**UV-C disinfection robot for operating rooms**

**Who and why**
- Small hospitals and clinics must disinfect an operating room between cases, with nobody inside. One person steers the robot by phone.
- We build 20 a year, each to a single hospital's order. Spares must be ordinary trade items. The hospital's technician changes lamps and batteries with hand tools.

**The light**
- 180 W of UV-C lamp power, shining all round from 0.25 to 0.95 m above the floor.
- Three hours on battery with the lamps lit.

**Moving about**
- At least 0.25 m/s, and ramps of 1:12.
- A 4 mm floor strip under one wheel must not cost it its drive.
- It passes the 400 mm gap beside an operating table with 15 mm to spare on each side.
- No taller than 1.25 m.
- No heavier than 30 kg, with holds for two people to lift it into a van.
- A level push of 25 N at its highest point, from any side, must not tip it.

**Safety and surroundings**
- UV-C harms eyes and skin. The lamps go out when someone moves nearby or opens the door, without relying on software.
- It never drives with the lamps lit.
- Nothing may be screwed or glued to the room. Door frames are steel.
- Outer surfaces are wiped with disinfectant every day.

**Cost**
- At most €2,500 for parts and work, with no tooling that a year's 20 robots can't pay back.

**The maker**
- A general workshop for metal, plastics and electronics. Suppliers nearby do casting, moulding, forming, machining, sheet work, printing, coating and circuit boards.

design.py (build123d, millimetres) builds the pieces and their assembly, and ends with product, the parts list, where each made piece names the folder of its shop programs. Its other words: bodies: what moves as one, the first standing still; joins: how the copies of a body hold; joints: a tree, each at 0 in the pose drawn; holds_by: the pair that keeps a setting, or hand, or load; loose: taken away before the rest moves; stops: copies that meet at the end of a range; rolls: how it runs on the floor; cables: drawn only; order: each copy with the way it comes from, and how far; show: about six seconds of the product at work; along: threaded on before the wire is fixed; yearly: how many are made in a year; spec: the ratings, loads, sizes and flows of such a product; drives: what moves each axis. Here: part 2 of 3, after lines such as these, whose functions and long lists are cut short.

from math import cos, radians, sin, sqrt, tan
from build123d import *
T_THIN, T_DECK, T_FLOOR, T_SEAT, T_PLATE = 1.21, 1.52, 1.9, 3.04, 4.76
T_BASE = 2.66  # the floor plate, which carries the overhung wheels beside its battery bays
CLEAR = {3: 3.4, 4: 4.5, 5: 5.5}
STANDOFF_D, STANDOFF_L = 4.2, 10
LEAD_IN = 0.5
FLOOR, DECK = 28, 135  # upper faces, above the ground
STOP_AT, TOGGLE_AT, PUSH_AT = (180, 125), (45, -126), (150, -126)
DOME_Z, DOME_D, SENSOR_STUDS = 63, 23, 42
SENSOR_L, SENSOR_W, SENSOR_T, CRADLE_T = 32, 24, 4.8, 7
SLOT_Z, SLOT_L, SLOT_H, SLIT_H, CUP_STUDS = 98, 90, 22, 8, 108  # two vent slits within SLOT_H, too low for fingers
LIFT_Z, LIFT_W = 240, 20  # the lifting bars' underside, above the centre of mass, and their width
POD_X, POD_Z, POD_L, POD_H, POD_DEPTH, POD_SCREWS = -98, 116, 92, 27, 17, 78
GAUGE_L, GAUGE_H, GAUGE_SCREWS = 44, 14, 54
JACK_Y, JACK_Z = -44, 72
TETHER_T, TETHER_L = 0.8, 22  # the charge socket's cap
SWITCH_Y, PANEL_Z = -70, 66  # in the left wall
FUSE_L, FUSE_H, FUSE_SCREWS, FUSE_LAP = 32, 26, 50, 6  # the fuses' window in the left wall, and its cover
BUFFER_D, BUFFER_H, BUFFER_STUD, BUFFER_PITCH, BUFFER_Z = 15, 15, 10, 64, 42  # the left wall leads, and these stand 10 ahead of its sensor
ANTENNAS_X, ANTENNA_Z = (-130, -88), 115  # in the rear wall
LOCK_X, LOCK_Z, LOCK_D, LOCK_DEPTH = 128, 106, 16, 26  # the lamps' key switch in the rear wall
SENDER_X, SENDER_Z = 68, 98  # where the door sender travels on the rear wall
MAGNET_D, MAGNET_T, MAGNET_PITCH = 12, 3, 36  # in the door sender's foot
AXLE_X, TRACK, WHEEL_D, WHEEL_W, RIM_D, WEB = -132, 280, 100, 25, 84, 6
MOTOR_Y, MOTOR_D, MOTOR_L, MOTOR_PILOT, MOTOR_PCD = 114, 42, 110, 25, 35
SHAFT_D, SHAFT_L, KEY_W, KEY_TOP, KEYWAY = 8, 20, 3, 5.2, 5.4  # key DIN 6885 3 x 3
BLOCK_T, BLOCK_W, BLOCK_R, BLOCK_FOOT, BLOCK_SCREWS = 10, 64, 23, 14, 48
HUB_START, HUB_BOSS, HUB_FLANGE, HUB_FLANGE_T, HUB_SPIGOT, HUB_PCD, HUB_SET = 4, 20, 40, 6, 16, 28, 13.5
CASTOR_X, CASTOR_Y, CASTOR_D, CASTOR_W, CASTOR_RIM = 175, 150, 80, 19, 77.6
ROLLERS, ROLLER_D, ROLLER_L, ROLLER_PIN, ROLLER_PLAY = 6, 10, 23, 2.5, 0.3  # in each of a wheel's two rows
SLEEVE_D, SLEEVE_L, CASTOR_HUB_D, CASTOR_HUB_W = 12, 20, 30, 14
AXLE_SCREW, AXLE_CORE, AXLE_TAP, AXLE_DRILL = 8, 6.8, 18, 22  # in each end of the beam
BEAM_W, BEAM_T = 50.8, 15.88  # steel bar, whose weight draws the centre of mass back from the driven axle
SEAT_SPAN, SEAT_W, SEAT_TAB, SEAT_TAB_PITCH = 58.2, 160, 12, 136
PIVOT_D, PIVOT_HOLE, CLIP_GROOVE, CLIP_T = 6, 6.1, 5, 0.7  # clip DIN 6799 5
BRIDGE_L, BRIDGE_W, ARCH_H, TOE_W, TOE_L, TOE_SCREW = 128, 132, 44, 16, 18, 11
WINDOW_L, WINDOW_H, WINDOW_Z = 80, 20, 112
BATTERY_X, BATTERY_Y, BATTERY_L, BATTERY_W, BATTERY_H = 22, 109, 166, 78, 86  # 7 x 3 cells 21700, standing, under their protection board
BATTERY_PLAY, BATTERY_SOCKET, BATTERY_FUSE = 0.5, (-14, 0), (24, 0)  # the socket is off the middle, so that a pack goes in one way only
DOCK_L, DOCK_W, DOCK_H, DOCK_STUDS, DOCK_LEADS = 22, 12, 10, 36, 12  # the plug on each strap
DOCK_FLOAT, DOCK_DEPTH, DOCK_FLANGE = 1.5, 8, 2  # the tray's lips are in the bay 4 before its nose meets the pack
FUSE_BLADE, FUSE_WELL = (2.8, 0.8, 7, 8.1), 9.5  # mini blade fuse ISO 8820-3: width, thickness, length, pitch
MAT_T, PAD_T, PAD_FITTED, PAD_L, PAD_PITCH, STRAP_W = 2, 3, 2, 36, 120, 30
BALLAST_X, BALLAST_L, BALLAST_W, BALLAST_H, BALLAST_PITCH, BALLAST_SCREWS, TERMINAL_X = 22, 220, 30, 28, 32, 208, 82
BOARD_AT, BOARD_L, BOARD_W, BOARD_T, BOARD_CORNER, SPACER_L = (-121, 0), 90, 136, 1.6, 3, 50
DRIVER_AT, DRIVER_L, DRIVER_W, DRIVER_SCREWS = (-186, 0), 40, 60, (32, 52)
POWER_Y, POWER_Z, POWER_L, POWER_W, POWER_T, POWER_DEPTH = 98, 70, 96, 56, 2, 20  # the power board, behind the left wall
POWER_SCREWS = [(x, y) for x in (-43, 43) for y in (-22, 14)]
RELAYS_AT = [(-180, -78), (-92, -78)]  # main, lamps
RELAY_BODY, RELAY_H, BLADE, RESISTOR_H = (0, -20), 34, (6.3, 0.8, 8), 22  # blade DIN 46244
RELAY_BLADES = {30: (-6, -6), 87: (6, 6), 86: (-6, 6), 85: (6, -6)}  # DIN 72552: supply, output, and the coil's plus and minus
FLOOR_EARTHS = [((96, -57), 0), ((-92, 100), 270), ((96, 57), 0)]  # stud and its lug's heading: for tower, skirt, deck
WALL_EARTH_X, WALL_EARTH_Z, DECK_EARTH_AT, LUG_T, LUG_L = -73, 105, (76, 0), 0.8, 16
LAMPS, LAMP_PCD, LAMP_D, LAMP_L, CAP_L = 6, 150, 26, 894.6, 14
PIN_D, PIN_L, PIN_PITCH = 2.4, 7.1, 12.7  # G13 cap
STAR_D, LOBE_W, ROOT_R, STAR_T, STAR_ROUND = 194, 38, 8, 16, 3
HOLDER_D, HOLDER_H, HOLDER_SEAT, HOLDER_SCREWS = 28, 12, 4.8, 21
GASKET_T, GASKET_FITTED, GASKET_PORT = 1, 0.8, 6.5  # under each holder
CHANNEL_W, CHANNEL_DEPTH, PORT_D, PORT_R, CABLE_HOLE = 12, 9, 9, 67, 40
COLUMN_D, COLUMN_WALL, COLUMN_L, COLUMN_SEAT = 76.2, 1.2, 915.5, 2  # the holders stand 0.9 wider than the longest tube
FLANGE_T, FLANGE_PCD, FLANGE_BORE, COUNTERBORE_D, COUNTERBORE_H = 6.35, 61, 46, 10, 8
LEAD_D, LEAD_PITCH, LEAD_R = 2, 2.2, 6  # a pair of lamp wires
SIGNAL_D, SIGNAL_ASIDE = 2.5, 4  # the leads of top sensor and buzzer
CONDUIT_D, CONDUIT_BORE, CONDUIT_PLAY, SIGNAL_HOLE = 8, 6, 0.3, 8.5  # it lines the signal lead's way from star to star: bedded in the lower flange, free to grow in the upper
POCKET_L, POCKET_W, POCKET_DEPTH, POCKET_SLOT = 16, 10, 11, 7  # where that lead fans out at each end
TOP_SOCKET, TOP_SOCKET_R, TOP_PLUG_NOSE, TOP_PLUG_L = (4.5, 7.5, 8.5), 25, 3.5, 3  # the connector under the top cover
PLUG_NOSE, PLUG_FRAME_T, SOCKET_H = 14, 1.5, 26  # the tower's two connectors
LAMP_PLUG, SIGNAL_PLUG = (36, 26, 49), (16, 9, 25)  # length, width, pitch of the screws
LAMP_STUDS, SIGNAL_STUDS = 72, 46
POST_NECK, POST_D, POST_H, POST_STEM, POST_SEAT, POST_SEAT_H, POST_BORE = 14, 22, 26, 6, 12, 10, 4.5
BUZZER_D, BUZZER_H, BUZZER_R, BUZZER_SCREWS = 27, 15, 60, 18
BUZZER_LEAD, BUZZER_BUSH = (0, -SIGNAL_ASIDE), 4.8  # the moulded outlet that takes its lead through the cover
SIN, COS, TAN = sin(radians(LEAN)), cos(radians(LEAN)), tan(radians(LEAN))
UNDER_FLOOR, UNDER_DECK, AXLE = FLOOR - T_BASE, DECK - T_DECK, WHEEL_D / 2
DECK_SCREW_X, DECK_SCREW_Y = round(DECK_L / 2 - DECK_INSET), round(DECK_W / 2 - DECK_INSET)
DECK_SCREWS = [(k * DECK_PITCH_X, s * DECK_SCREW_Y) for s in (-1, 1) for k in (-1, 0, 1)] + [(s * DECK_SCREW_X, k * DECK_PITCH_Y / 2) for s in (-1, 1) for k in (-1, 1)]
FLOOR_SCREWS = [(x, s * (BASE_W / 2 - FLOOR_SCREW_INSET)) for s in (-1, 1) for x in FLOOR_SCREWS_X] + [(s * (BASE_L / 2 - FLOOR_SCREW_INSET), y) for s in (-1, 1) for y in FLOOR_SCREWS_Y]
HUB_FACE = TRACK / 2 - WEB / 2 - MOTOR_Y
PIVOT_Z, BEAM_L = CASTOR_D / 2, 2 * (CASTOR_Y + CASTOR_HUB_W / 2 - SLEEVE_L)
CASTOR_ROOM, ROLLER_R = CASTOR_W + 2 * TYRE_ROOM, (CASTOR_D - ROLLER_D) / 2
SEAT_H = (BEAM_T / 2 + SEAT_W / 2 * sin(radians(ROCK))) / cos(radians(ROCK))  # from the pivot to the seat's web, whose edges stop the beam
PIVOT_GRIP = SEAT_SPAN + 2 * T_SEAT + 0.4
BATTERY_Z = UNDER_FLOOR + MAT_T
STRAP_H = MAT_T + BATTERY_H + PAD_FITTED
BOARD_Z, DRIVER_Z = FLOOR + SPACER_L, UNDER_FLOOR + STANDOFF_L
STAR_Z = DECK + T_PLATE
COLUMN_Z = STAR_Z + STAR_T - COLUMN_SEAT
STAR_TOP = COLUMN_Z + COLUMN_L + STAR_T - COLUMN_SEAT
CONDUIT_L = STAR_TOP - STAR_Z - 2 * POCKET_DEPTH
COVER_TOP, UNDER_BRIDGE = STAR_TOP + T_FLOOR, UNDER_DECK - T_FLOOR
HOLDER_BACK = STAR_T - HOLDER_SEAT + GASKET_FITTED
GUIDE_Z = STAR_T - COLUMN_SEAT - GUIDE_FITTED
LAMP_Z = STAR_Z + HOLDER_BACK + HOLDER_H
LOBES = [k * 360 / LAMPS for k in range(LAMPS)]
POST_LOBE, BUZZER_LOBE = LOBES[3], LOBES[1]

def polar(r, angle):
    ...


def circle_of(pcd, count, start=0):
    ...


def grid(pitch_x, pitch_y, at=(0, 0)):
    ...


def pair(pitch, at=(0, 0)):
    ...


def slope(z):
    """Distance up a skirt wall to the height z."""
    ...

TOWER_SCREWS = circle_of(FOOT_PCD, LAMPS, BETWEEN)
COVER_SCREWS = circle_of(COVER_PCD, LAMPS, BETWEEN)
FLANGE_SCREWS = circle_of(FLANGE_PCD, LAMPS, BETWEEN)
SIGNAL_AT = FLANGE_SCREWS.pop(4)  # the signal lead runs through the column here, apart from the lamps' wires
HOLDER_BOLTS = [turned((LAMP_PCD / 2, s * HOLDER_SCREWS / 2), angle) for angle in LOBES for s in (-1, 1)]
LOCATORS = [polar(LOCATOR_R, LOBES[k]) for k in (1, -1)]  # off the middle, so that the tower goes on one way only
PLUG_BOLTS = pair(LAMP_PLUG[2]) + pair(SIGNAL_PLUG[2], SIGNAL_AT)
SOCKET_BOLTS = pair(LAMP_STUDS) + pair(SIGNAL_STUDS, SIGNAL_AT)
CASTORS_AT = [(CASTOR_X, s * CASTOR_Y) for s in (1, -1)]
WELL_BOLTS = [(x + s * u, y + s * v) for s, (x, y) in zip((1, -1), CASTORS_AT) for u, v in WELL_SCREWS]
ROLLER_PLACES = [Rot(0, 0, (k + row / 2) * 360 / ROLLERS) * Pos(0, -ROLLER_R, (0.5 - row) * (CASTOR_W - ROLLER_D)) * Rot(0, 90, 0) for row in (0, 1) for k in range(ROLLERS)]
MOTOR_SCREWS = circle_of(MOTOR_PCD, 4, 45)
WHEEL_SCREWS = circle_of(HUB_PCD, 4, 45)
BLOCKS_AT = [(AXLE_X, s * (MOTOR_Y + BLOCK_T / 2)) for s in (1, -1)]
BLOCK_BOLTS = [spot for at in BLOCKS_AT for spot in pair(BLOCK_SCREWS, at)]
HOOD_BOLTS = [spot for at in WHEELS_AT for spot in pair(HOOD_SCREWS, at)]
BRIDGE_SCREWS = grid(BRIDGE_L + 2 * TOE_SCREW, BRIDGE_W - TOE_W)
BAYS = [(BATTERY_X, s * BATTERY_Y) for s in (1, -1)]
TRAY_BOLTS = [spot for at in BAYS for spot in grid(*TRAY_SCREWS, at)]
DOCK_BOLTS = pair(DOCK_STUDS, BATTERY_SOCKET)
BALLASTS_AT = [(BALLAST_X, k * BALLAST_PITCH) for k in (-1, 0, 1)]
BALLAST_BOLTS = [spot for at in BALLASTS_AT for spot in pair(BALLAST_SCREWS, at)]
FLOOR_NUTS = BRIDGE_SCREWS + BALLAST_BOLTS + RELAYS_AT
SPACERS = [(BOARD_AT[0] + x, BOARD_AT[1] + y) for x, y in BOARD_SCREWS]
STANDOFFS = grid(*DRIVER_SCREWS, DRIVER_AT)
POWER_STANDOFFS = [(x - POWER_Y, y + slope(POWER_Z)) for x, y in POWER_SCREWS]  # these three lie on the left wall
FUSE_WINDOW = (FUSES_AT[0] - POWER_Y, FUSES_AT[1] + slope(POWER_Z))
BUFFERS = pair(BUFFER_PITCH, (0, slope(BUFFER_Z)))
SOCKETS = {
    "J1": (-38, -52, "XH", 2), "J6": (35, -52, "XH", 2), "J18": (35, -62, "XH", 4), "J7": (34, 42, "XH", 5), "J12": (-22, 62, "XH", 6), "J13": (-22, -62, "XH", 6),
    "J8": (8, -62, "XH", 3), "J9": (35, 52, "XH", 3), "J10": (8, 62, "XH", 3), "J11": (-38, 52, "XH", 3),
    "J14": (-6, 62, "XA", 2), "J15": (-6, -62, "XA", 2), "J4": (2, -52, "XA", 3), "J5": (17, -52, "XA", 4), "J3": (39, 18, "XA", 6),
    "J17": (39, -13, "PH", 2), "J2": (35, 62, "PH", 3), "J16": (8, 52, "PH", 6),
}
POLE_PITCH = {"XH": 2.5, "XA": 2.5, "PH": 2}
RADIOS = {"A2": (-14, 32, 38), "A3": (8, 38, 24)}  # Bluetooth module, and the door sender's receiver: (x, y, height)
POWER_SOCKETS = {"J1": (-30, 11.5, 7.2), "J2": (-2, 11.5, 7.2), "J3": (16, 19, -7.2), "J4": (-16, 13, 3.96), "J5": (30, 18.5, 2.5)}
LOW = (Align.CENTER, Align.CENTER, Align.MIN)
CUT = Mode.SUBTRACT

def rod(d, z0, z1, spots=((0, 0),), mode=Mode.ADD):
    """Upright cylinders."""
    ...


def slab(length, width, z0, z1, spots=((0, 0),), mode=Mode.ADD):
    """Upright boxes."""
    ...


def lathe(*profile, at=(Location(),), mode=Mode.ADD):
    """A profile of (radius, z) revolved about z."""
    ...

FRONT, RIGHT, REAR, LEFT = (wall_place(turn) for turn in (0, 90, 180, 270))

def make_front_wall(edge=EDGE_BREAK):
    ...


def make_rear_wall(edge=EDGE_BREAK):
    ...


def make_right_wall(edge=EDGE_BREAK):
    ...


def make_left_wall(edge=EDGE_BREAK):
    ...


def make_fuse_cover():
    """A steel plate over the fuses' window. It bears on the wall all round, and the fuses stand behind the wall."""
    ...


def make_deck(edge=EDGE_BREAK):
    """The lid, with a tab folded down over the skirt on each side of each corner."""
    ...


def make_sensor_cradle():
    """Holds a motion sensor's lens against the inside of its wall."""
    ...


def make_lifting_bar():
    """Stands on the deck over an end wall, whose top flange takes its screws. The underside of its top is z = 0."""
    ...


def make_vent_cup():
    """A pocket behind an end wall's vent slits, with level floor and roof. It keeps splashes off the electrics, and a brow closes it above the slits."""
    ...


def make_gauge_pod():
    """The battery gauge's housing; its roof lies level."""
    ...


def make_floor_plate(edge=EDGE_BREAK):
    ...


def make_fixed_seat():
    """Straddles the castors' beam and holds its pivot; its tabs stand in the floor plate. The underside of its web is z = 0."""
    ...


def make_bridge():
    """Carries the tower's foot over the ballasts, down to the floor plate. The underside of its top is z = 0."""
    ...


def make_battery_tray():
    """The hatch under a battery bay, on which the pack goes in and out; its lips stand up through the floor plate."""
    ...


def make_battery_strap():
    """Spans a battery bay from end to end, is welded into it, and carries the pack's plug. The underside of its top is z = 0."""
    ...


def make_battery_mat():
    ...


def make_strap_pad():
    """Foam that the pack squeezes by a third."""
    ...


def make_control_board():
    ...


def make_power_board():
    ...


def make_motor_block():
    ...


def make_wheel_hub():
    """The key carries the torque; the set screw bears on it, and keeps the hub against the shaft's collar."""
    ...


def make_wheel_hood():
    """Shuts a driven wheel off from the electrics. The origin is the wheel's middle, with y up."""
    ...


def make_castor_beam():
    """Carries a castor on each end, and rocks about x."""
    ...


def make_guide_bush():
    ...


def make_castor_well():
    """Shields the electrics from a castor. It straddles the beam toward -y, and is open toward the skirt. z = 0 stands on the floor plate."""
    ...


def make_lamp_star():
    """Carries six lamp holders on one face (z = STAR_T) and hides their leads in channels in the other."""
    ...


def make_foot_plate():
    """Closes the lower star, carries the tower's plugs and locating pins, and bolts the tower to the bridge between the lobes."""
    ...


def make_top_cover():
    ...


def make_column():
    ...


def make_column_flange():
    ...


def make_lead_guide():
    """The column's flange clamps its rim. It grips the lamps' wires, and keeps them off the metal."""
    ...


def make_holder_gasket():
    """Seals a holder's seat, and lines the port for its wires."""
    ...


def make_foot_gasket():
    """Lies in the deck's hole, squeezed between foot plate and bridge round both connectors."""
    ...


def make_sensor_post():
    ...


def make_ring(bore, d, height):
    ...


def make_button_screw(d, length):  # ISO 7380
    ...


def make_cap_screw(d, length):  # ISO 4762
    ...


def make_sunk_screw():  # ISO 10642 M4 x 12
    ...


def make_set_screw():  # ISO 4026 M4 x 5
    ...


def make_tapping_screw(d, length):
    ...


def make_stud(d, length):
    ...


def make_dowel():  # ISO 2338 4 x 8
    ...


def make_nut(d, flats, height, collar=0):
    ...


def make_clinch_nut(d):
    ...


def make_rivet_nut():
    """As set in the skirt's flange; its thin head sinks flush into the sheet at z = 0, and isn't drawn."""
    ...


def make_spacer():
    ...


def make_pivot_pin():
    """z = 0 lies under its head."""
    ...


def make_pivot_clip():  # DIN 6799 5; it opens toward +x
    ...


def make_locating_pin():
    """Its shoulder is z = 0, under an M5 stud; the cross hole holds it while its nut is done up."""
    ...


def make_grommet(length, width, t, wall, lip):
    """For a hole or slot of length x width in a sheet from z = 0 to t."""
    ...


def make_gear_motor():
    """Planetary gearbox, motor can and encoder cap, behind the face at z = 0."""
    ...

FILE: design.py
def make_motor_shaft():
    """With its collar and key."""
    with BuildPart() as shaft:
        rod(SHAFT_D - 0.03, -12, SHAFT_L)
        chamfer(shaft.edges().sort_by(Axis.Z)[-1], LEAD_IN)
        rod(11, 2.2, HUB_START)
        slab(KEY_TOP, KEY_W - 0.02, HUB_START + 1.5, SHAFT_L - 1, [(KEY_TOP / 2, 0)])
    return shaft.part


def make_wheel_rim():
    r, w = RIM_D / 2, WHEEL_W / 2
    with BuildPart() as rim:
        lathe((HUB_SPIGOT / 2, -WEB / 2), (r - 3, -WEB / 2), (r - 3, -w), (r, -w), (r, w), (r - 3, w), (r - 3, WEB / 2), (HUB_SPIGOT / 2, WEB / 2))
        rod(CLEAR[4], -w, w, WHEEL_SCREWS, CUT)
        rod(14, -w, w, circle_of(58, 8), CUT)
    return rim.part


def make_tyre():
    with BuildPart() as tyre:
        Cylinder(WHEEL_D / 2, WHEEL_W)
        fillet(tyre.edges().filter_by(GeomType.CIRCLE), 5)
        Hole(RIM_D / 2)
    return tyre.part


def make_castor_sleeve():
    """The bearings' inner rings and their spacer, which stands the wheel off the beam. z = 0 is the wheel's middle, with z outward."""
    with BuildPart() as sleeve:
        rod(SLEEVE_D, CASTOR_HUB_W / 2 - SLEEVE_L, CASTOR_HUB_W / 2)
        Hole((AXLE_SCREW + 0.1) / 2)
    return sleeve.part


def make_castor_wheel():
    """The omni wheel's body, with a pocket and a pin for each roller."""
    bore, hub, rim, web, half = SLEEVE_D / 2 + 0.04, CASTOR_HUB_D / 2, CASTOR_RIM / 2, CASTOR_HUB_W / 2 - 0.5, CASTOR_W / 2
    with BuildPart() as wheel:
        lathe((bore, -web), (hub, -web), (hub, -half), (rim, -half), (rim, half), (hub, half), (hub, web), (bore, web))
        with Locations(*ROLLER_PLACES):
            Box(ROLLER_D + 2 * ROLLER_PLAY, ROLLER_D + 2 * ROLLER_PLAY, ROLLER_L + ROLLER_PLAY, mode=CUT)
            Cylinder(ROLLER_PIN / 2, ROLLER_L + ROLLER_PLAY)
    return wheel.part


def make_castor_roller():
    """A barrel whose flank lies on the wheel's circle."""
    half, bore = ROLLER_L / 2, ROLLER_PIN / 2 + 0.04
    end = sqrt((CASTOR_D / 2) ** 2 - half ** 2) - ROLLER_R
    with BuildPart() as roller:
        with BuildSketch(Plane.XZ):
            with BuildLine():
                Polyline((end, half), (bore, half), (bore, -half), (end, -half))
                ThreePointArc((end, -half), (ROLLER_D / 2, 0), (end, half))
            make_face()
        revolve(axis=Axis.Z)
    return roller.part


def fuse_blades(top, mode, less=0):
    width, t, length, pitch = FUSE_BLADE
    slab(width, t - less, top - length, top, pair(pitch, BATTERY_FUSE), mode)


def make_battery():
    """Its touch-proof socket and its fuse are sunk into its top."""
    floor, room = BATTERY_H - DOCK_DEPTH - 1, 2 * DOCK_FLOAT
    with BuildPart() as pack:
        slab(BATTERY_L, BATTERY_W, 0, BATTERY_H)
        fillet(pack.edges().filter_by(Axis.Z), 4)
        slab(DOCK_L + room, DOCK_W + room, floor, BATTERY_H, [BATTERY_SOCKET], CUT)
        slab(DOCK_L - 3 - room, DOCK_W - 3 - room, floor, BATTERY_H - 1, [BATTERY_SOCKET])
        slab(18, 12, BATTERY_H - FUSE_WELL, BATTERY_H, [BATTERY_FUSE], CUT)
        fuse_blades(BATTERY_H - FUSE_WELL, CUT, 0.04)
    return pack.part


def make_pack_fuse():
    """z = 0 lies on the floor of its well."""
    with BuildPart() as fuse:
        slab(10.9, 3.8, 0, 8.8, [BATTERY_FUSE])
        fuse_blades(0, Mode.ADD)
    return fuse.part


def make_battery_plug():
    """z = 0 lies on the strap, and its shrouded nose points down through it; its leads leave along -x."""
    nose = T_FLOOR + PAD_FITTED + DOCK_DEPTH
    with BuildPart() as plug:
        slab(DOCK_L, DOCK_W, -nose, 0)
        chamfer(plug.edges().group_by(Axis.Z)[0], 1)
        slab(DOCK_L - 3, DOCK_W - 3, -nose, -T_FLOOR, mode=CUT)
        slab(DOCK_L + 2, DOCK_LEADS + 8, 0, DOCK_H)
        slab(DOCK_STUDS + 9, 8, 0, DOCK_FLANGE)
        rod(CLEAR[3], 0, DOCK_FLANGE, pair(DOCK_STUDS), CUT)
    return plug.part


def make_ballast():
    """Push-in terminals on top: the supply at the -x end, the two lamps at the +x end."""
    with BuildPart() as ballast:
        slab(BALLAST_L - 26, BALLAST_W, 0, BALLAST_H)
        chamfer(ballast.edges().filter_by(Axis.X).group_by(Axis.Z)[-1], 2)
        slab(BALLAST_L, BALLAST_W, 0, 1)
        rod(CLEAR[4], 0, 1, pair(BALLAST_SCREWS), CUT)
        slab(26, 18, BALLAST_H - 3, BALLAST_H, pair(2 * TERMINAL_X), CUT)
    return ballast.part


def make_tower_plug(length, width, screws):
    """The leads enter its back, z = 0. Its metal frame joins the earth pin to the foot plate."""
    with BuildPart() as plug:
        with BuildSketch():
            RectangleRounded(length, width, 2)
        extrude(amount=-PLUG_NOSE)
        chamfer(plug.edges().group_by(Axis.Z)[0], 1)
        slab(length - 3, width - 3, -PLUG_NOSE, -4, mode=CUT)
        with BuildSketch():
            RectangleRounded(screws + 7, width, 4)
            with Locations(*pair(screws)):
                Circle(CLEAR[3] / 2, mode=CUT)
        extrude(amount=-PLUG_FRAME_T)
    return plug.part


def make_tower_socket(length, width, studs):
    """Its mouth, z = 0, lies under the bridge; the leads leave its sides."""
    with BuildPart() as socket:
        slab(length + 6, width + 4, -SOCKET_H, 0)
        slab(studs + 9, 12, -PLUG_FRAME_T, 0)
        slab(length + 0.8, width + 0.8, -12, 0, mode=CUT)
        slab(length - 3.8, width - 3.8, -12, -1.5)
        rod(4, -PLUG_FRAME_T, 0, pair(studs), CUT)
    return socket.part


def make_top_socket():
    """It stands on z = 0. The signal lead's cores enter its back, y = 0, and its mouth looks along +y."""
    width, length, height = TOP_SOCKET
    with BuildPart() as socket:
        slab(width, length, 0, height, [(0, length / 2)])
        slab(width - 1.2, TOP_PLUG_NOSE, 0.6, height - 0.6, [(0, length - TOP_PLUG_NOSE / 2)], CUT)
    return socket.part


def make_top_plug():
    """In its socket's coordinates."""
    width, length, height = TOP_SOCKET
    with BuildPart() as plug:
        slab(width - 1.16, TOP_PLUG_NOSE, 0.58, height - 0.58, [(0, length - TOP_PLUG_NOSE / 2)])
        slab(width, TOP_PLUG_L, 0, height, [(0, length + TOP_PLUG_L / 2)])
    return plug.part


def make_motor_driver():
    """Two bridge chips, two capacitors, motor and supply terminals and the signal header."""
    with BuildPart() as driver:
        slab(DRIVER_L, DRIVER_W, 0, BOARD_T)
        rod(3.2, 0, BOARD_T, grid(*DRIVER_SCREWS), CUT)
        slab(6, 5, BOARD_T, 3, [(-2, -13), (-2, 13)])
        rod(6.3, BOARD_T, 9, [(-2, -5), (-2, 5)])
        slab(11, 8, BOARD_T, 12, [(0, -24), (0, 24)])
        slab(8, 16, BOARD_T, 12, [(-14, -10), (-14, 10)])
    return driver.part


def make_relay():
    """The origin is its mounting hole; the blades point up. Four are shrouded by their plugs, and the middle one is a second output."""
    with BuildPart() as relay:
        slab(26, 26, 0, 26, [RELAY_BODY])
        slab(12, 14, 0, 2, [(0, -1)])
        rod(CLEAR[4], 0, 2, mode=CUT)
        slab(22, 22, 26, RELAY_H, [RELAY_BODY])
        slab(*BLADE[:2], RELAY_H, RELAY_H + BLADE[2], [RELAY_BODY])
    return relay.part


def make_sense_resistor():
    """Crimped straight into a blade receptacle, under one sleeve."""
    with BuildPart() as resistor:
        slab(8, 4, 0, 12)
        rod(4, 12, RESISTOR_H)
        slab(BLADE[0], BLADE[1] - 0.04, 0, BLADE[2] + 0.5, mode=CUT)
    return resistor.part


def make_buffer():
    """z = 0 lies on the wall."""
    with BuildPart() as buffer:
        rod(BUFFER_D, 0, BUFFER_H)
        fillet(buffer.edges().sort_by(Axis.Z)[-1], 2)
        rod(4, -BUFFER_STUD, 0)
    return buffer.part


def make_door_sender():
    """z = 0 is its magnetic foot. It goes on the door's frame, where the shut door presses its plunger."""
    with BuildPart() as sender:
        with BuildSketch():
            RectangleRounded(60, 26, 4)
        extrude(amount=14)
        fillet(sender.edges().group_by(Axis.Z)[-1], 2)
        rod(MAGNET_D + 0.1, 0, MAGNET_T, pair(MAGNET_PITCH), CUT)
        with Locations(Pos(30, 0, 7) * Rot(0, 90, 0)):
            Cylinder(3, 7, align=LOW)
    return sender.part


def make_magnet():
    with BuildPart() as magnet:
        rod(MAGNET_D, 0, MAGNET_T)
    return magnet.part


def make_antenna():
    with BuildPart() as antenna:
        rod(24, 0, 9)
        fillet(antenna.edges().sort_by(Axis.Z)[-1], 5)
        rod(6, -7, 0)
    return antenna.part


def make_lug():
    with BuildPart() as lug:
        rod(9, 0, LUG_T)
        slab(10, 5, 0, LUG_T, [(7, 0)])
        slab(8, 5, 0, 5, [(LUG_L - 4, 0)])
        rod(4.3, 0, LUG_T, mode=CUT)
    return lug.part


def make_stop_body():
    """One-piece 22 mm unit: bezel, threaded barrel and contact housing."""
    with BuildPart() as body:
        lathe((0, -36), (10, -36), (10, -12), (11, -12), (11, 0), (14.5, 0), (14.5, 5), (11, 8), (11, 16), (0, 16))
    return body.part


def make_stop_head():
    with BuildPart() as head:
        lathe((0, 16), (10, 16), (12, 21), (16, 22), (16, 35), (0, 35))
        fillet(head.edges().sort_by(Axis.Z)[-1], 3.5)
    return head.part


def make_main_switch():
    with BuildPart() as switch:
        lathe((0, -24), (10, -24), (10, -10), (11, -10), (11, 0), (14, 0), (13, 3), (0, 3))
        with BuildSketch(Plane.YZ):
            Polygon((-8, 3), (8, 3), (8, 8), (0, 5), (-8, 4), align=None)
        extrude(amount=6, both=True)
    return switch.part


def make_key_switch():
    r = LOCK_D / 2
    with BuildPart() as switch:
        lathe((0, -LOCK_DEPTH), (r - 1, -LOCK_DEPTH), (r - 1, -12), (r, -12), (r, 0), (r + 1.5, 0), (r + 1, 3), (0, 3))
        slab(5, 2, -9, 3, mode=CUT)
    return switch.part


def make_key():
    """As it sits in its switch, turned on."""
    with BuildPart() as key:
        with BuildSketch(Plane.XZ):
            Rectangle(5, 18)
            with Locations((0, 11.5)):
                Circle(8)
            with Locations((0, 15)):
                Circle(2, mode=CUT)
        extrude(amount=1, both=True)
    return key.part


def make_toggle(poles):
    """z = 0 is the shoulder that lies under the deck."""
    with BuildPart() as toggle:
        slab(5 * poles + 2, 13, -11, 0)
        lathe((0, 0), (3, 0), (3, 7), (1.3, 7), (1.7, 16), (1, 17), (0, 17))
    return toggle.part


def make_jack():
    with BuildPart() as jack:
        lathe((0, -13), (3.25, -13), (3.25, -8), (4, -8), (4, 0), (5, 0), (5, 2), (2.8, 2), (2.8, -7.5), (0, -7.5))
    return jack.part


def make_socket_cap():
    """Its eye is clamped under the charge socket's rim; it hangs open on its strap."""
    with BuildPart() as cap:
        rod(11, 0, TETHER_T)
        slab(3, TETHER_L, 0, TETHER_T, [(0, -TETHER_L / 2)])
        rod(8, 0, TETHER_T, mode=CUT)
        rod(11, 0, 2, [(0, -TETHER_L)])
        rod(5.7, 2, 5, [(0, -TETHER_L)])
    return cap.part


def make_charge_plug():
    """Angled 5.5 x 2.1 barrel plug; its lead leaves along -x."""
    with BuildPart() as plug:
        rod(5.5, -7, 2)
        rod(10, 2, 13)
        with Locations(Pos(0, 0, 8) * Rot(0, -90, 0)):
            Cone(4, 2.8, 16, align=LOW)
    return plug.part


def make_sensor_lens():
    """z = 0 lies against the inside of the wall."""
    with BuildPart() as lens:
        with Locations((0, 0, 1.5)):
            Sphere(DOME_D / 2, arc_size1=0, align=LOW)
        rod(DOME_D, 0, 1.5)
        slab(SENSOR_W, SENSOR_W, 1.2 - SENSOR_T, 0)
    return lens.part


def make_sensor_board():
    with BuildPart() as board:
        slab(SENSOR_L, SENSOR_W, -SENSOR_T, 1.2 - SENSOR_T)
        slab(10, 4, -6.4, -SENSOR_T)
        slab(6, 6, -10, -SENSOR_T, [(-4, -6.5), (4, -6.5)])
        slab(10, 5, -11.5, -SENSOR_T, [(0, 7)])
    return board.part


def make_gauge():
    """z = 0 is the front of its board."""
    with BuildPart() as gauge:
        slab(GAUGE_SCREWS + 8, 18, -1.2, 0)
        slab(GAUGE_L, GAUGE_H, 0, 7.5)
        rod(2.5, -1.2, 0, pair(GAUGE_SCREWS), CUT)
    return gauge.part


def make_top_sensor():
    with BuildPart() as sensor:
        with Locations((0, 0, 5)):
            Sphere(7, arc_size1=0, align=LOW)
        rod(14, 0, 5)
        rod(POST_SEAT - 0.1, -POST_SEAT_H + 1, 0)
    return sensor.part


def make_buzzer():
    with BuildPart() as buzzer:
        rod(BUZZER_D, 0, BUZZER_H)
        fillet(buzzer.edges().sort_by(Axis.Z)[-1], 7)
        rod(3, 0, 8, pair(BUZZER_SCREWS), CUT)
        rod(BUZZER_BUSH, -T_FLOOR, 0, [BUZZER_LEAD])
        rod(3, -T_FLOOR, 3, [BUZZER_LEAD], CUT)
        rod(4, BUZZER_H - 3, BUZZER_H, mode=CUT)
    return buzzer.part


def make_lamp_holder():
    """G13: the pins slide in along x and turn a quarter in the ring groove. z = 0 is its back."""
    floor = HOLDER_H - PIN_L - 0.4
    inner, outer = (PIN_PITCH - PIN_D) / 2 - 0.02, (PIN_PITCH + PIN_D) / 2 + 0.02
    with BuildPart() as holder:
        rod(HOLDER_D, 0, HOLDER_H)
        chamfer(holder.edges().sort_by(Axis.Z)[-1], 1)
        lathe((inner, floor), (outer, floor), (outer, HOLDER_H), (inner, HOLDER_H), mode=CUT)
        rod(2, floor, HOLDER_H, [polar(outer + 0.6, side + turn) for side in (90, 270) for turn in (-13, 13)])  # the spring contacts' detents
        slab(HOLDER_D, PIN_D + 0.6, floor, HOLDER_H, [(HOLDER_D / 2 - inner - 1.5, 0)], CUT)
        rod(3, 0, 8.5, [(0, -HOLDER_SCREWS / 2), (0, HOLDER_SCREWS / 2)], CUT)
    return holder.part


def make_tube():
    return make_ring(LAMP_D - 2.5, LAMP_D - 0.5, LAMP_L - 2 * CAP_L)


def make_tube_cap():
    """z = 0 is the cap's face."""
    with BuildPart() as cap:
        rod(LAMP_D, 0, CAP_L)
        chamfer(cap.edges().sort_by(Axis.Z)[0], 1.5)
        rod(PIN_D, -PIN_L, 0, [(0, -PIN_PITCH / 2), (0, PIN_PITCH / 2)])
    return cap.part


# ---------------------------------------------------------------- places

FLIP = Rot(180, 0, 0)
WALLS = (FRONT, RIGHT, REAR, LEFT)
SENSORS = [wall * Pos(0, slope(DOME_Z), -T_THIN) for wall in WALLS]
CUPS = [wall * Pos(0, slope(SLOT_Z), -T_THIN) for wall in (RIGHT, LEFT)]
LIFTS = [Pos(s * DECK_SCREW_X, 0, LIFT_Z) * Rot(0, 0, 90) for s in (1, -1)]
POD = FRONT * Pos(POD_X, slope(POD_Z))
GAUGE = POD * Pos(0, -2, POD_DEPTH - 8)
JACK = RIGHT * Pos(JACK_Y, slope(JACK_Z), TETHER_T)
CHARGE_PLUG = JACK * Rot(0, 0, 20)
SWITCH, FUSES = LEFT * Pos(-SWITCH_Y, slope(PANEL_Z)), LEFT * Pos(*FUSE_WINDOW)
POWER_BOARD = LEFT * Pos(-POWER_Y, slope(POWER_Z), -POWER_DEPTH - POWER_T)  # its parts face the wall
LOCK, SENDER = REAR * Pos(-LOCK_X, slope(LOCK_Z)), REAR * Pos(-SENDER_X, slope(SENDER_Z))
RESISTORS = [Pos(*at, FLOOR + RELAY_H) * Pos(*RELAY_BODY) for at in RELAYS_AT]
ANTENNAS = [REAR * Pos(-x, slope(ANTENNA_Z)) for x in ANTENNAS_X]
SIDES = [Rot(0, 0, turn) for turn in (0, 180)]  # the robot's right and left: it drives toward -x, the castors following
DRIVES = [Pos(AXLE_X, 0, AXLE) * side * Location(Plane((0, MOTOR_Y, 0), (-1, 0, 0), (0, 1, 0))) for side in SIDES]  # z along the axle, y up
HUBS = [drive * Rot(0, 0, 90) for drive in DRIVES]  # the key is up
WHEELS = [drive * Pos(0, 0, HUB_FACE + WEB / 2) for drive in DRIVES]
BATTERIES = [Pos(*at) for at in BAYS]
DOCKS = [pack * Pos(*BATTERY_SOCKET, UNDER_FLOOR + STRAP_H + T_FLOOR) for pack in BATTERIES]
BEAM = Pos(CASTOR_X, 0, PIVOT_Z)
CASTORS = [BEAM * side * Location(Plane((0, CASTOR_Y, 0), (-1, 0, 0), (0, 1, 0))) for side in SIDES]  # z along the axle, y up
PIVOT = BEAM * Rot(0, 90, 0) * Pos(0, 0, SEAT_SPAN / 2 + T_SEAT)
STARS = [Pos(0, 0, STAR_Z), Pos(0, 0, STAR_TOP) * Rot(0, 180, 0)]  # their signal holes lie in line
TOP_CONNECTOR = Pos(0, -TOP_SOCKET_R, STAR_TOP - POCKET_DEPTH)
HOLDERS = [star * Rot(0, 0, angle) * Pos(LAMP_PCD / 2, 0, HOLDER_BACK) for star in STARS for angle in LOBES]
TUBES = [Rot(0, 0, angle) * Pos(LAMP_PCD / 2, 0, LAMP_Z) for angle in LOBES]
POST, BUZZER = (Rot(0, 0, angle) * Pos(r, 0, COVER_TOP) for r, angle in ((LAMP_PCD / 2, POST_LOBE), (BUZZER_R, BUZZER_LOBE)))
EARTHS = [*[Pos(*spot, FLOOR) * Rot(0, 0, heading) for spot, heading in FLOOR_EARTHS],  # z = 0 is the bare face under the lug
          REAR * Pos(-WALL_EARTH_X, slope(WALL_EARTH_Z), -T_THIN) * Rot(0, 0, -90) * FLIP, Pos(*DECK_EARTH_AT, UNDER_DECK) * Rot(0, 0, 90) * FLIP]
EARTH_SHEETS = [T_BASE] * len(FLOOR_EARTHS) + [T_THIN, T_DECK]


def copies(part, spots, z=0, on=(Location(),), turn=Location()):
    """A copy at each spot, at height z on each place."""
    return [place * Pos(x, y, z) * turn * part for place in on for x, y in spots]


def each(part, places, shift=Location()):
    return [place * shift * part for place in places]


if __name__ == "__main__":
    m4, nut4, nut3, nut8, nut22 = make_button_screw(4, 8), make_clinch_nut(4), make_nut(3, 5.5, 2.4, 1.6), make_nut(8, 13, 4), make_nut(22, 27, 5)
    m3, tapping = make_button_screw(3, 6), make_tapping_screw(2.9, 9.5)
    assembly = Compound(children=[
        Pos(0, 0, UNDER_FLOOR) * make_floor_plate(),  # Floor plate-1
        BEAM * Pos(0, 0, SEAT_H) * make_fixed_seat(),  # Fixed seat-1
        *each(make_battery_strap(), BATTERIES, Pos(0, 0, UNDER_FLOOR + STRAP_H)),  # Battery strap
        *copies(nut4, FLOOR_NUTS, UNDER_FLOOR, turn=FLIP),  # Floor nut
        *copies(nut4, TRAY_BOLTS, FLOOR),  # Tray nut
        *copies(make_ring(3, STANDOFF_D, STANDOFF_L), STANDOFFS, UNDER_FLOOR),  # Standoff
        *[place * Pos(0, 0, -t) * make_stud(4, 10) for place, t in zip(EARTHS, EARTH_SHEETS)],  # Earth stud
        *each(make_lug(), EARTHS),  # Earth lug
        *each(make_nut(4, 7, 3.2, 1.8), EARTHS, Pos(0, 0, LUG_T)),  # Earth nut

        BEAM * make_castor_beam(),  # Castor beam-1
        *each(make_guide_bush(), [BEAM * side for side in SIDES], Rot(0, 90, 0) * Pos(0, 0, BEAM_W / 2)),  # Guide bush
        PIVOT * make_pivot_pin(),  # Pivot pin-1
        PIVOT * Pos(0, 0, -PIVOT_GRIP - CLIP_T) * make_pivot_clip(),  # Pivot clip-1
        *each(make_castor_well(), [Pos(*at, FLOOR) * side for at, side in zip(CASTORS_AT, SIDES)]),  # Castor well
        *copies(tapping, WELL_BOLTS, UNDER_FLOOR, turn=FLIP),  # Well screw
        *each(make_castor_sleeve(), CASTORS),  # Castor sleeve
        *each(make_castor_wheel(), CASTORS),  # Castor wheel
        *each(make_castor_roller(), [wheel * place for wheel in CASTORS for place in ROLLER_PLACES]),  # Castor roller
        *each(make_button_screw(AXLE_SCREW, 35), CASTORS, Pos(0, 0, CASTOR_HUB_W / 2)),  # Castor screw
        *each(make_motor_block(), DRIVES),  # Motor block
        *each(make_gear_motor(), DRIVES),  # Gear motor
        *each(make_motor_shaft(), HUBS),  # Motor shaft
        *copies(make_cap_screw(4, 16), MOTOR_SCREWS, BLOCK_T, DRIVES),  # Motor screw
        *each(make_wheel_hub(), HUBS),  # Wheel hub
        *each(make_set_screw(), HUBS, Pos(KEY_TOP + 5, 0, HUB_SET) * Rot(0, 90, 0)),  # Set screw
        *each(make_wheel_rim(), WHEELS),  # Wheel rim
        *each(make_tyre(), WHEELS),  # Tyre
        *copies(make_cap_screw(4, 12), WHEEL_SCREWS, WEB / 2, WHEELS),  # Wheel screw
        *copies(make_dowel(), BLOCKS_AT, FLOOR - 2.5),  # Dowel
        *copies(make_button_screw(5, 10), BLOCK_BOLTS, UNDER_FLOOR, turn=FLIP),  # Block screw
        *each(make_wheel_hood(), WHEELS),  # Wheel hood
        *copies(tapping, HOOD_BOLTS, UNDER_FLOOR, turn=FLIP),  # Hood screw
        *each(make_battery_tray(), BATTERIES, Pos(0, 0, UNDER_FLOOR - T_FLOOR)),  # Battery tray
        *each(make_battery_mat(), BATTERIES, Pos(0, 0, UNDER_FLOOR)),  # Battery mat
        *each(make_battery(), BATTERIES, Pos(0, 0, BATTERY_Z)),  # Battery
        *each(make_pack_fuse(), BATTERIES, Pos(0, 0, BATTERY_Z + BATTERY_H - FUSE_WELL)),  # Pack fuse
        *each(make_battery_plug(), DOCKS),  # Battery plug
        *copies(make_stud(3, 10), DOCK_BOLTS, UNDER_FLOOR + STRAP_H, BATTERIES),  # Strap stud
        *copies(nut3, pair(DOCK_STUDS), DOCK_FLANGE, DOCKS),  # Battery plug nut
        *copies(make_strap_pad(), pair(PAD_PITCH), UNDER_FLOOR + STRAP_H, BATTERIES),  # Strap pad
        *copies(m4, TRAY_BOLTS, UNDER_FLOOR - T_FLOOR, turn=FLIP),  # Tray screw
        *copies(make_spacer(), SPACERS, FLOOR),  # Spacer
        *copies(make_button_screw(3, 8), SPACERS, UNDER_FLOOR, turn=FLIP),  # Spacer screw
        Pos(*BOARD_AT, BOARD_Z) * make_control_board(),  # Control board-1
        *copies(m3, SPACERS, BOARD_Z + BOARD_T),  # Board screw
        Pos(*DRIVER_AT, DRIVER_Z) * make_motor_driver(),  # Motor driver-1
        *copies(m3, STANDOFFS, DRIVER_Z + BOARD_T),  # Driver screw
        Pos(*RELAYS_AT[0], FLOOR) * make_relay(),  # Main relay-1
        Pos(*RELAYS_AT[1], FLOOR) * make_relay(),  # Lamp relay-1
        *copies(m4, RELAYS_AT, FLOOR + 2),  # Relay screw
        *each(make_sense_resistor(), RESISTORS),  # Sense resistor
        *copies(make_ballast(), BALLASTS_AT, FLOOR),  # Ballast
        *copies(m4, BALLAST_BOLTS, FLOOR + 1),  # Ballast screw
        Pos(0, 0, UNDER_BRIDGE) * make_bridge(),  # Bridge-1
        *copies(make_clinch_nut(5), TOWER_SCREWS, UNDER_BRIDGE, turn=FLIP),  # Bridge nut
        *copies(make_stud(3, 10), SOCKET_BOLTS, UNDER_DECK, turn=FLIP),  # Bridge stud
        Pos(0, 0, UNDER_BRIDGE) * make_tower_socket(*LAMP_PLUG[:2], LAMP_STUDS),  # Tower socket-1
        Pos(*SIGNAL_AT, UNDER_BRIDGE) * make_tower_socket(*SIGNAL_PLUG[:2], SIGNAL_STUDS),  # Signal socket-1
        *copies(nut3, SOCKET_BOLTS, UNDER_BRIDGE - PLUG_FRAME_T, turn=FLIP),  # Tower socket nut
        *each(make_grommet(WINDOW_L, WINDOW_H, T_FLOOR, 1.5, 2), SIDES, Location(Plane((BRIDGE_L / 2 - T_FLOOR, 0, WINDOW_Z), (0, 1, 0), (1, 0, 0)))),  # Window grommet
        *copies(m4, BRIDGE_SCREWS, FLOOR + T_FLOOR),  # Bridge screw
        FRONT * make_front_wall(),  # Front wall-1
        RIGHT * make_right_wall(),  # Right wall-1
        REAR * make_rear_wall(),  # Rear wall-1
        LEFT * make_left_wall(),  # Left wall-1
        *copies(nut4, DECK_SCREWS, UNDER_DECK - T_THIN, turn=FLIP),  # Upper skirt nut
        *copies(make_rivet_nut(), FLOOR_SCREWS, FLOOR),  # Lower skirt nut
        *copies(make_button_screw(4, 12), FLOOR_SCREWS, UNDER_FLOOR, turn=FLIP),  # Floor screw
        *copies(make_stud(3, 15), pair(SENSOR_STUDS), T_THIN, SENSORS, FLIP),  # Sensor stud
        *each(make_sensor_lens(), SENSORS),  # Motion sensor lens
        *each(make_sensor_board(), SENSORS),  # Motion sensor
        *each(make_sensor_cradle(), SENSORS),  # Sensor cradle
        *copies(nut3, pair(SENSOR_STUDS), -CRADLE_T, SENSORS, FLIP),  # Sensor nut
        *copies(make_stud(3, 10), pair(CUP_STUDS), T_THIN, CUPS, FLIP),  # Cup stud
        *each(make_vent_cup(), CUPS),  # Vent cup
        *copies(nut3, pair(CUP_STUDS), -3, CUPS, FLIP),  # Cup nut
        POD * make_gauge_pod(),  # Gauge pod-1
        GAUGE * make_gauge(),  # Battery gauge-1
        *copies(make_tapping_screw(2.2, 6.5), pair(GAUGE_SCREWS), -1.2, [GAUGE], FLIP),  # Gauge screw
        *copies(tapping, pair(POD_SCREWS), -T_THIN, [POD], FLIP),  # Pod screw
        POD * Pos(0, 0, -T_THIN) * make_grommet(8, 8, T_THIN, 1.2, 1.5),  # Gauge grommet-1
        JACK * make_jack(),  # Charge socket-1
        JACK * Pos(0, 0, -TETHER_T) * make_socket_cap(),  # Socket cap-1
        JACK * Pos(0, 0, -TETHER_T - T_THIN) * FLIP * nut8,  # Socket nut-1
        CHARGE_PLUG * make_charge_plug(),  # Charge plug-1
        SWITCH * make_main_switch(),  # Main switch-1
        SWITCH * Pos(0, 0, -T_THIN) * FLIP * nut22,  # Panel nut-1
        *copies(make_ring(3, STANDOFF_D, POWER_DEPTH), POWER_STANDOFFS, on=[LEFT], turn=FLIP),  # Wall standoff
        POWER_BOARD * make_power_board(),  # Power board-1
        *copies(make_button_screw(3, 8), POWER_SCREWS, on=[POWER_BOARD], turn=FLIP),  # Power board screw
        *copies(nut4, pair(FUSE_SCREWS), -T_THIN, [FUSES], FLIP),  # Fuse cover nut
        FUSES * make_fuse_cover(),  # Fuse cover-1
        *copies(make_button_screw(4, 6), pair(FUSE_SCREWS), T_DECK, [FUSES]),  # Fuse cover screw
        *copies(make_buffer(), BUFFERS, on=[LEFT]),  # Buffer
        *copies(make_nut(4, 7, 3.2, 1.8), BUFFERS, -T_THIN, [LEFT], FLIP),  # Buffer nut
        LOCK * make_key_switch(),  # Key switch-1
        LOCK * make_key(),  # Lamp key-1
        LOCK * Pos(0, 0, -T_THIN) * FLIP * make_nut(LOCK_D, 19, 3),  # Key switch nut-1
        SENDER * make_door_sender(),  # Door sender-1
        *copies(make_magnet(), pair(MAGNET_PITCH), on=[SENDER]),  # Sender magnet
        *each(make_antenna(), ANTENNAS),  # Antenna
        *each(make_nut(6, 10, 3), ANTENNAS, Pos(0, 0, -T_THIN) * FLIP),  # Antenna nut
        Pos(0, 0, UNDER_DECK) * make_deck(),  # Deck-1
        *copies(make_button_screw(4, 6), DECK_SCREWS[:6], DECK),  # Deck screw
        *each(make_lifting_bar(), LIFTS),  # Lifting bar
        *copies(make_button_screw(4, 10), DECK_SCREWS[6:], DECK + T_SEAT),  # Bar screw
        Pos(*STOP_AT, DECK) * make_stop_body(),  # Stop switch-1
        Pos(*STOP_AT, DECK) * make_stop_head(),  # Stop button-1
        Pos(*STOP_AT, UNDER_DECK) * FLIP * nut22,  # Panel nut-2
        Pos(*TOGGLE_AT, UNDER_DECK) * make_toggle(1),  # Arming switch-1
        Pos(*PUSH_AT, UNDER_DECK) * make_toggle(2),  # Push switch-1
        *copies(make_nut(6, 10, 3), [TOGGLE_AT, PUSH_AT], DECK),  # Toggle nut
        Pos(0, 0, UNDER_DECK) * make_foot_gasket(),  # Foot gasket-1
        Pos(0, 0, DECK) * make_foot_plate(),  # Foot plate-1
        *copies(make_locating_pin(), LOCATORS, DECK),  # Locating pin
        *copies(make_nut(5, 8, 2.7), LOCATORS, STAR_Z),  # Locating pin nut
        Pos(*SIGNAL_AT, STAR_Z + POCKET_DEPTH) * make_ring(CONDUIT_BORE, CONDUIT_D, CONDUIT_L),  # Signal conduit-1
        *copies(make_sunk_screw(), COVER_SCREWS, DECK, turn=FLIP),  # Foot screw
        Pos(0, 0, DECK) * make_tower_plug(*LAMP_PLUG),  # Tower plug-1
        Pos(*SIGNAL_AT, DECK) * make_tower_plug(*SIGNAL_PLUG),  # Signal plug-1
        *copies(m3, PLUG_BOLTS, DECK - PLUG_FRAME_T, turn=FLIP),  # Tower plug screw
        *copies(make_button_screw(5, 12), TOWER_SCREWS, STAR_Z),  # Tower screw
        *each(make_lamp_star(), STARS),  # Lamp star
        Pos(0, 0, COLUMN_Z) * make_column(),  # Column-1
        *each(make_column_flange(), STARS, Pos(0, 0, STAR_T - COLUMN_SEAT)),  # Column flange
        *copies(make_cap_screw(5, 12), FLANGE_SCREWS, COUNTERBORE_H, STARS, FLIP),  # Flange screw
        *each(make_lead_guide(), STARS, Pos(0, 0, GUIDE_Z)),  # Lead guide
        *each(make_holder_gasket(), HOLDERS, Pos(0, 0, -GASKET_FITTED)),  # Holder gasket
        *each(make_lamp_holder(), HOLDERS),  # Lamp holder
        *copies(make_button_screw(3, 10), HOLDER_BOLTS, CHANNEL_DEPTH, STARS, FLIP),  # Holder screw
        TOP_CONNECTOR * make_top_socket(),  # Top socket-1
        TOP_CONNECTOR * make_top_plug(),  # Top plug-1
        Pos(0, 0, STAR_TOP) * make_top_cover(),  # Top cover-1
        *copies(m4, COVER_SCREWS, COVER_TOP),  # Cover screw
        POST * make_sensor_post(),  # Sensor post-1
        POST * Pos(0, 0, POST_H) * make_top_sensor(),  # Top motion sensor-1
        BUZZER * make_buzzer(),  # Buzzer-1
        POST * Pos(0, 0, -T_FLOOR) * FLIP * nut8,  # Post nut-1
        *copies(make_button_screw(3, 8), pair(BUZZER_SCREWS), -T_FLOOR, [BUZZER], FLIP),  # Buzzer screw
        *each(make_tube(), TUBES, Pos(0, 0, CAP_L)),  # UV lamp
        *each(make_tube_cap(), [tube * end for tube in TUBES for end in (Location(), Pos(0, 0, LAMP_L) * FLIP)]),  # Tube cap
    ])


# ---------------------------------------------------------------- harness

# Rails
#   25.2 V, a 20 A fuse in each pack: pack > its plug on the strap > power board, J1 or J2 > an ideal diode each, so that neither pack feeds the other or an empty bay; 2.5 mm2
#   25.2 V, 15 A fuse: power board, J3 > main switch > main relay > motor driver (2 x 1.1 A, 2 x 2.4 A peak), or > lamp relay > three twin ballasts (8 A); 1.5 mm2
#   25.2 V, 2 A fuse: power board, J5 > the main switch's second pole > control board (0.25 A); 0.5 mm2
#   5 V, 1 A: the control board's converter > Nano, both radios, motion sensors, encoders, the driver's logic
#   lamps, isolated, 0.37 A, 600 V to strike: ballasts > the lamp connector > twelve holders; two PTFE wires of 0.5 mm2, rated 1000 V, to each
#   29.4 V, 3 A, 5 A fuse: charge socket > power board, J4 > a blocking diode to each pack, so that the socket is dead without its charger
#   bonding, 1.5 mm2: a floor stud each for tower, skirt and deck; the ballasts' cases are screwed to the floor plate
# Each power relay takes its supply on blade 30 and gives it out on 87; on the main relay, the driver's and the lamp relay's feeds share a twin crimp there.
# On the control board:
# Each motor's lead, with its encoder, goes to J12 or J13. The driver takes its signals from J16, and its two bridges reach the motors through J14, J15 and the brake relays.
# The stop button (J2) and the arming switch (J3) lie in series with every relay coil: either opens the main relay (J4) and the lamp relay (J5), and takes the motors off the driver.
# The brake relays then short the motors through the push switch's two contacts, with or without power. Only while a hand holds those open can the robot be wheeled.
# J3's lead has six cores: two end at the arming switch, and four go on to the push switch.
# The key switch (J17) lies in series with the lamp relay's coil alone: with the key out the robot drives, and the lamps can't light.
# The charge socket's break contact (J18) carries the brake relays' coil current: with a plug in, the lamps work but the wheels can't be driven.
# The third pin of J4 and J5 senses that relay's contact through 47 k on the relay's own blade, so that the wire carries 0.6 mA at most. Gauge: J6. Motion sensors: J8 to J11.
# Top sensor and buzzer have screened leads, sheathed for 1000 V, which end in one plug under the top cover; the cover tips up on them like a lid, and their contacts unclip from the plug.
# From its socket five cores run down the conduit in one screen to the tower's signal plug, and on to J7; the screen isn't drawn
# One antenna is the Bluetooth module's. The other hears the door sender, without which the lamps stay off. That is drawn where it travels, not on the room's door frame
# Grey cables, and those of the motors and the charge socket, are sheathed, with a core for each pole.
# The leads to the deck have slack to raise it by 100 and unplug it; it isn't drawn
# Leads end in keyed housings at the boards and in blade or ring terminals elsewhere, and runs that lie together are tied; neither is drawn
RED, DARK, GREY, WHITE, EARTH = "#b3201c plastic", "black rubber", "grey plastic", "white plastic", "#8fb81e plastic"
CABLE_BEND = 3.3  # diameters
PACK_D, POWER_D, THIN_D, CORES_D, MOTOR_LEAD_D, CORE_D = 3.6, 3, 1.8, 3.6, 4.5, 0.8
BALLAST_TOP = FLOOR + BALLAST_H - 3


def cable(d, finish, *corners, bend=CABLE_BEND, body="base"):
    """A cable that runs straight from corner to corner and rounds each."""
    corners = [Vector(p) for p in corners]
    runs = [b - a for a, b in zip(corners, corners[1:])]
    halves = [0, *[radians(before.get_angle(after)) / 2 for before, after in zip(runs, runs[1:])], 0]
    radii = [min(bend * d, run.length / max(tan(a) + tan(b), 0.001)) for run, a, b in zip(runs, halves, halves[1:])]
    marks = [(corners[0], runs[0])]
    for k, half in enumerate(halves[1:-1], 1):
        back = min(radii[k - 1:k + 1]) * tan(half)
        u, v = runs[k - 1].normalized(), runs[k].normalized()
        marks += [(corners[k] - u * back, u), (corners[k] + (v - u) * back / (4 * cos(half / 2) ** 2), u + v), (corners[k] + v * back, v)]
    marks.append((corners[-1], runs[-1]))
    marks = [mark for k, mark in enumerate(marks) if not k or (mark[0] - marks[k - 1][0]).length > 0.4]
    return {"d": d, "finish": finish, "through": [[body, [round(v, 2) for v in p], [round(v, 4) for v in heading.normalized()]] for p, heading in marks]}


def point(place, x, y, z):
    return tuple((place * Pos(x, y, z)).position)


def drop(x, y, level, z):
    """The last corner of a run, and the terminal under it."""
    return (x, y, level), (x, y, z)


def socket(ref, *pins):
    """The middle of a socket on the control board, or of those of its pins."""
    x, y, series, poles = SOCKETS[ref]
    aside = (sum(pins) / len(pins) - (poles + 1) / 2) * POLE_PITCH[series] if pins else 0
    return BOARD_AT[0] + x + aside, BOARD_AT[1] + y, BOARD_Z + BOARD_T


def radio_top(ref):
    return point(Pos(*BOARD_AT, BOARD_Z + BOARD_T), *RADIOS[ref])


def power_pin(ref, pole, level, aside=0):
    """A pin of a socket on the power board, and the corner at that height over its mouth."""
    x, y, pitch = POWER_SOCKETS[ref]
    x, y, z = point(POWER_BOARD, x + pole * pitch / 2 + aside, y, POWER_T + 4)
    return (x, y, z), (x + (level - z) * TAN, y, level)


def pack_lead(k, pole):
    """From a strap's plug to the power board, level over the wheel's hood; the far pack's crosses over the control board."""
    start = x, y, z = point(DOCKS[k - 1], -DOCK_L / 2 - 1, -pole * DOCK_LEADS / 2, DOCK_H / 2)
    pin, over = power_pin(f"J{k}", pole, z)
    turns = [(-100, y, z), (-150, over[1], z)] if k == 1 else [(-159 - 3 * pole, y, z), (-159 - 3 * pole, over[1], z)]
    return cable(PACK_D, RED if pole > 0 else DARK, start, *turns, over, pin)


def power_lead(d, finish, pin, over, x, z, *corners):
    """From the power board up out of its plug, down behind it at x to the height z, and on."""
    return cable(d, finish, pin, over, *drop(x, over[1], over[2], z), *corners)


def switch_blade(x, y):
    return point(SWITCH, x, y, -24)


def relay_blade(k, number, level, aside=0):
    """A relay's blade, and the corner at that height over it."""
    x, y = RELAY_BLADES[number]
    x, y, z = point(RESISTORS[k - 1], x + aside, y, 0)
    return (x, y, z), (x, y, level)


def coil_lead(k, pin, level, *corners):
    """From blade 86 or 85 of a relay to the first or second pin of that relay's socket."""
    x, y, z = socket(f"J{3 + k}", pin)
    return cable(THIN_D, WHITE, *relay_blade(k, (86, 85)[pin - 1], level), *corners, *drop(x, y, 100, z))


def sense_lead(k, level):
    """From the resistor on a relay to the third pin of that relay's socket."""
    start, end = point(RESISTORS[k - 1], 0, 0, RESISTOR_H), socket(f"J{3 + k}", 3)
    return cable(THIN_D, WHITE, *drop(*start[:2], level, start[2])[::-1], *drop(*end[:2], level, end[2]))


def driver_terminal(x, y):
    return DRIVER_AT[0] + x, DRIVER_AT[1] + y, DRIVER_Z + 12


def ballast_feed(k, pole, side):
    return BALLAST_X - TERMINAL_X - 6 * pole, k * BALLAST_PITCH + 4 * side, BALLAST_TOP


def motor_cap(side):
    return AXLE_X + MOTOR_D / 2 - 2, side * (MOTOR_Y - MOTOR_L + 8), AXLE


def sensor_plug(k, side):
    return point(SENSORS[k], 5 * side, 7, -9)


def lug(k):
    return point(EARTHS[k - 1], LUG_L, 0, 2.5)


def lamp_lead(lobe, upper, side):
    """One of a holder's two wires: along its channel, and down to the tower's plug."""
    place, depth = STARS[upper] * Rot(0, 0, lobe) * Pos(0, side * LEAD_PITCH / 2), HOLDER_BACK - CABLE_BEND * LEAD_D
    x, y, z = point(place, LEAD_R + (0 if upper else 5), 0, depth)
    return cable(LEAD_D, WHITE, point(place, PORT_R + 1, 0, HOLDER_BACK), point(place, PORT_R + 1, 0, depth), *drop(x, y, z, DECK))


def ballast_lead(k, side, tier):
    """From the tower's socket to one of a ballast's eight lamp terminals."""
    start, end, level = 9 * k + LEAD_PITCH * side, k * BALLAST_PITCH + 4 * side, WINDOW_Z + 3 * tier - 4.5
    return cable(LEAD_D, WHITE, (LAMP_PLUG[0] / 2 + 3, start, level), (30, start, level), (80, end, level), *drop(BALLAST_X + TERMINAL_X + 6 * tier - 9, end, level, BALLAST_TOP))


def signal_core(k):
    """One of five, k from -2 to 2: from the top socket into its pocket, down the conduit, and fanned out to its pole of the signal plug."""
    x, y = SIGNAL_AT
    pole = point(TOP_CONNECTOR, 0, 0, TOP_SOCKET[2] / 2 - 1.25 * k)
    return cable(CORE_D, WHITE, pole, *drop(x, y + 1.2 * k, pole[2], STAR_TOP - 30), *drop(x + 1.2 * k, y, COLUMN_Z + 30, STAR_Z + POCKET_DEPTH - 2), *drop(x + 2.5 * k, y, DECK + 4, DECK))


def top_lead(lobe, depth, turn, *corners):
    """From the top plug, at that depth under the cover, to where it turns into a lobe's channel. The other corners lie on that lobe."""
    place, z = Rot(0, 0, lobe) * Pos(0, 0, STAR_TOP), STAR_TOP - depth
    return cable(SIGNAL_D, GREY, (0, TOP_SOCKET[1] + TOP_PLUG_L - TOP_SOCKET_R, z), (0, turn, z), *[point(place, *p) for p in corners])


CABLES = [
    # packs to power board
    *[pack_lead(k, pole) for k in (1, 2) for pole in (1, -1)],
    # power board to main switch and main relay; from there to the driver, and through the lamp relay to the ballasts; their returns
    power_lead(POWER_D, RED, *power_pin("J3", 1, 116), -182, 58, (-182, 60, 58), (-192, 40, 58), (-192, -65, 60), switch_blade(-5, 4)),
    cable(POWER_D, RED, switch_blade(-5, -4), (-186, -65, 56), (-186, -65, 78), *relay_blade(1, 30, 78)[::-1]),
    cable(POWER_D, RED, *relay_blade(1, 87, 79, -POWER_D / 2), (-176, -14, 79), (-200, -14, 79), driver_terminal(-14, -14)),
    cable(POWER_D, RED, *relay_blade(1, 87, 76, POWER_D / 2), *relay_blade(2, 30, 76)[::-1]),
    cable(POWER_D, RED, *relay_blade(2, 87, 72), (-66, -36, 72), ballast_feed(-1, 1, -1)),
    power_lead(POWER_D, DARK, *power_pin("J3", -1, 116, -1.5), -182, 66, (-180, -6, 66), (-200, -6, 66), driver_terminal(-14, -6)),
    power_lead(POWER_D, DARK, *power_pin("J3", -1, 116, 1.5), -182, 73, (-182, 36, 73), (-54, 36, 73), ballast_feed(1, -1, 1)),
    # the control board's supply
    power_lead(THIN_D, RED, *power_pin("J5", 1, 108), -191, 64, (-196, 40, 54), (-196, -75, 52), (-196, -75, 64), switch_blade(5, 4)),

    cable(THIN_D, RED, switch_blade(5, -4), (-195, -75, 56), (-195, -87, 56), (-195, -87, 97), (-160, -87, 97), (-160, -52, 97), socket("J1", 1)),
    power_lead(THIN_D, DARK, *power_pin("J5", -1, 108), -191, 52, (-191, -52, 52), (-171, -52, 52), (-171, -52, 99), (-158, -52, 99), socket("J1", 2)),
    # motors, and the driver's bridges and signals
    cable(MOTOR_LEAD_D, DARK, motor_cap(1), (-92, 12, 50), (-92, 92, 50), (-92, 92, 106), (-143, 92, 106), (-143, 62, 106), socket("J12")),
    cable(MOTOR_LEAD_D, DARK, motor_cap(-1), (-92, -12, 50), (-92, -71, 50), (-92, -71, 106), (-92, -32, 106), (-143, -32, 106), (-143, -62, 106), socket("J13")),
    cable(CORES_D, DARK, driver_terminal(0, 24), (-186, 24, 85), (-186, 62, 85), (-186, 62, 109), (-127, 62, 109), socket("J14")),
    cable(CORES_D, DARK, driver_terminal(0, -24), (-186, -24, 82), (-186, -62, 82), (-186, -62, 106), (-127, -62, 106), socket("J15")),
    cable(CORES_D, GREY, driver_terminal(-14, 10), (-200, 10, 82), (-169, 10, 82), (-169, 52, 82), (-169, 52, 106), (-113, 52, 106), socket("J16")),
    # stop button, arming switch, key switch, the relays' coils and contacts, gauge
    cable(SIGNAL_D, GREY, (STOP_AT[0] - 10, STOP_AT[1], DECK - 28), (150, 125, 107), (150, 125, 128), (-86, 125, 128), (-86, 62, 128), socket("J2")),
    cable(MOTOR_LEAD_D, GREY, (TOGGLE_AT[0] - 3.5, TOGGLE_AT[1], UNDER_DECK - 5.5), (-82, -126, 128), (-82, 18, 128), socket("J3")),
    cable(CORES_D, GREY, (TOGGLE_AT[0] + 3.5, TOGGLE_AT[1], UNDER_DECK - 5.5), (97, -126, 124), (PUSH_AT[0] - 6, PUSH_AT[1], UNDER_DECK - 5.5)),
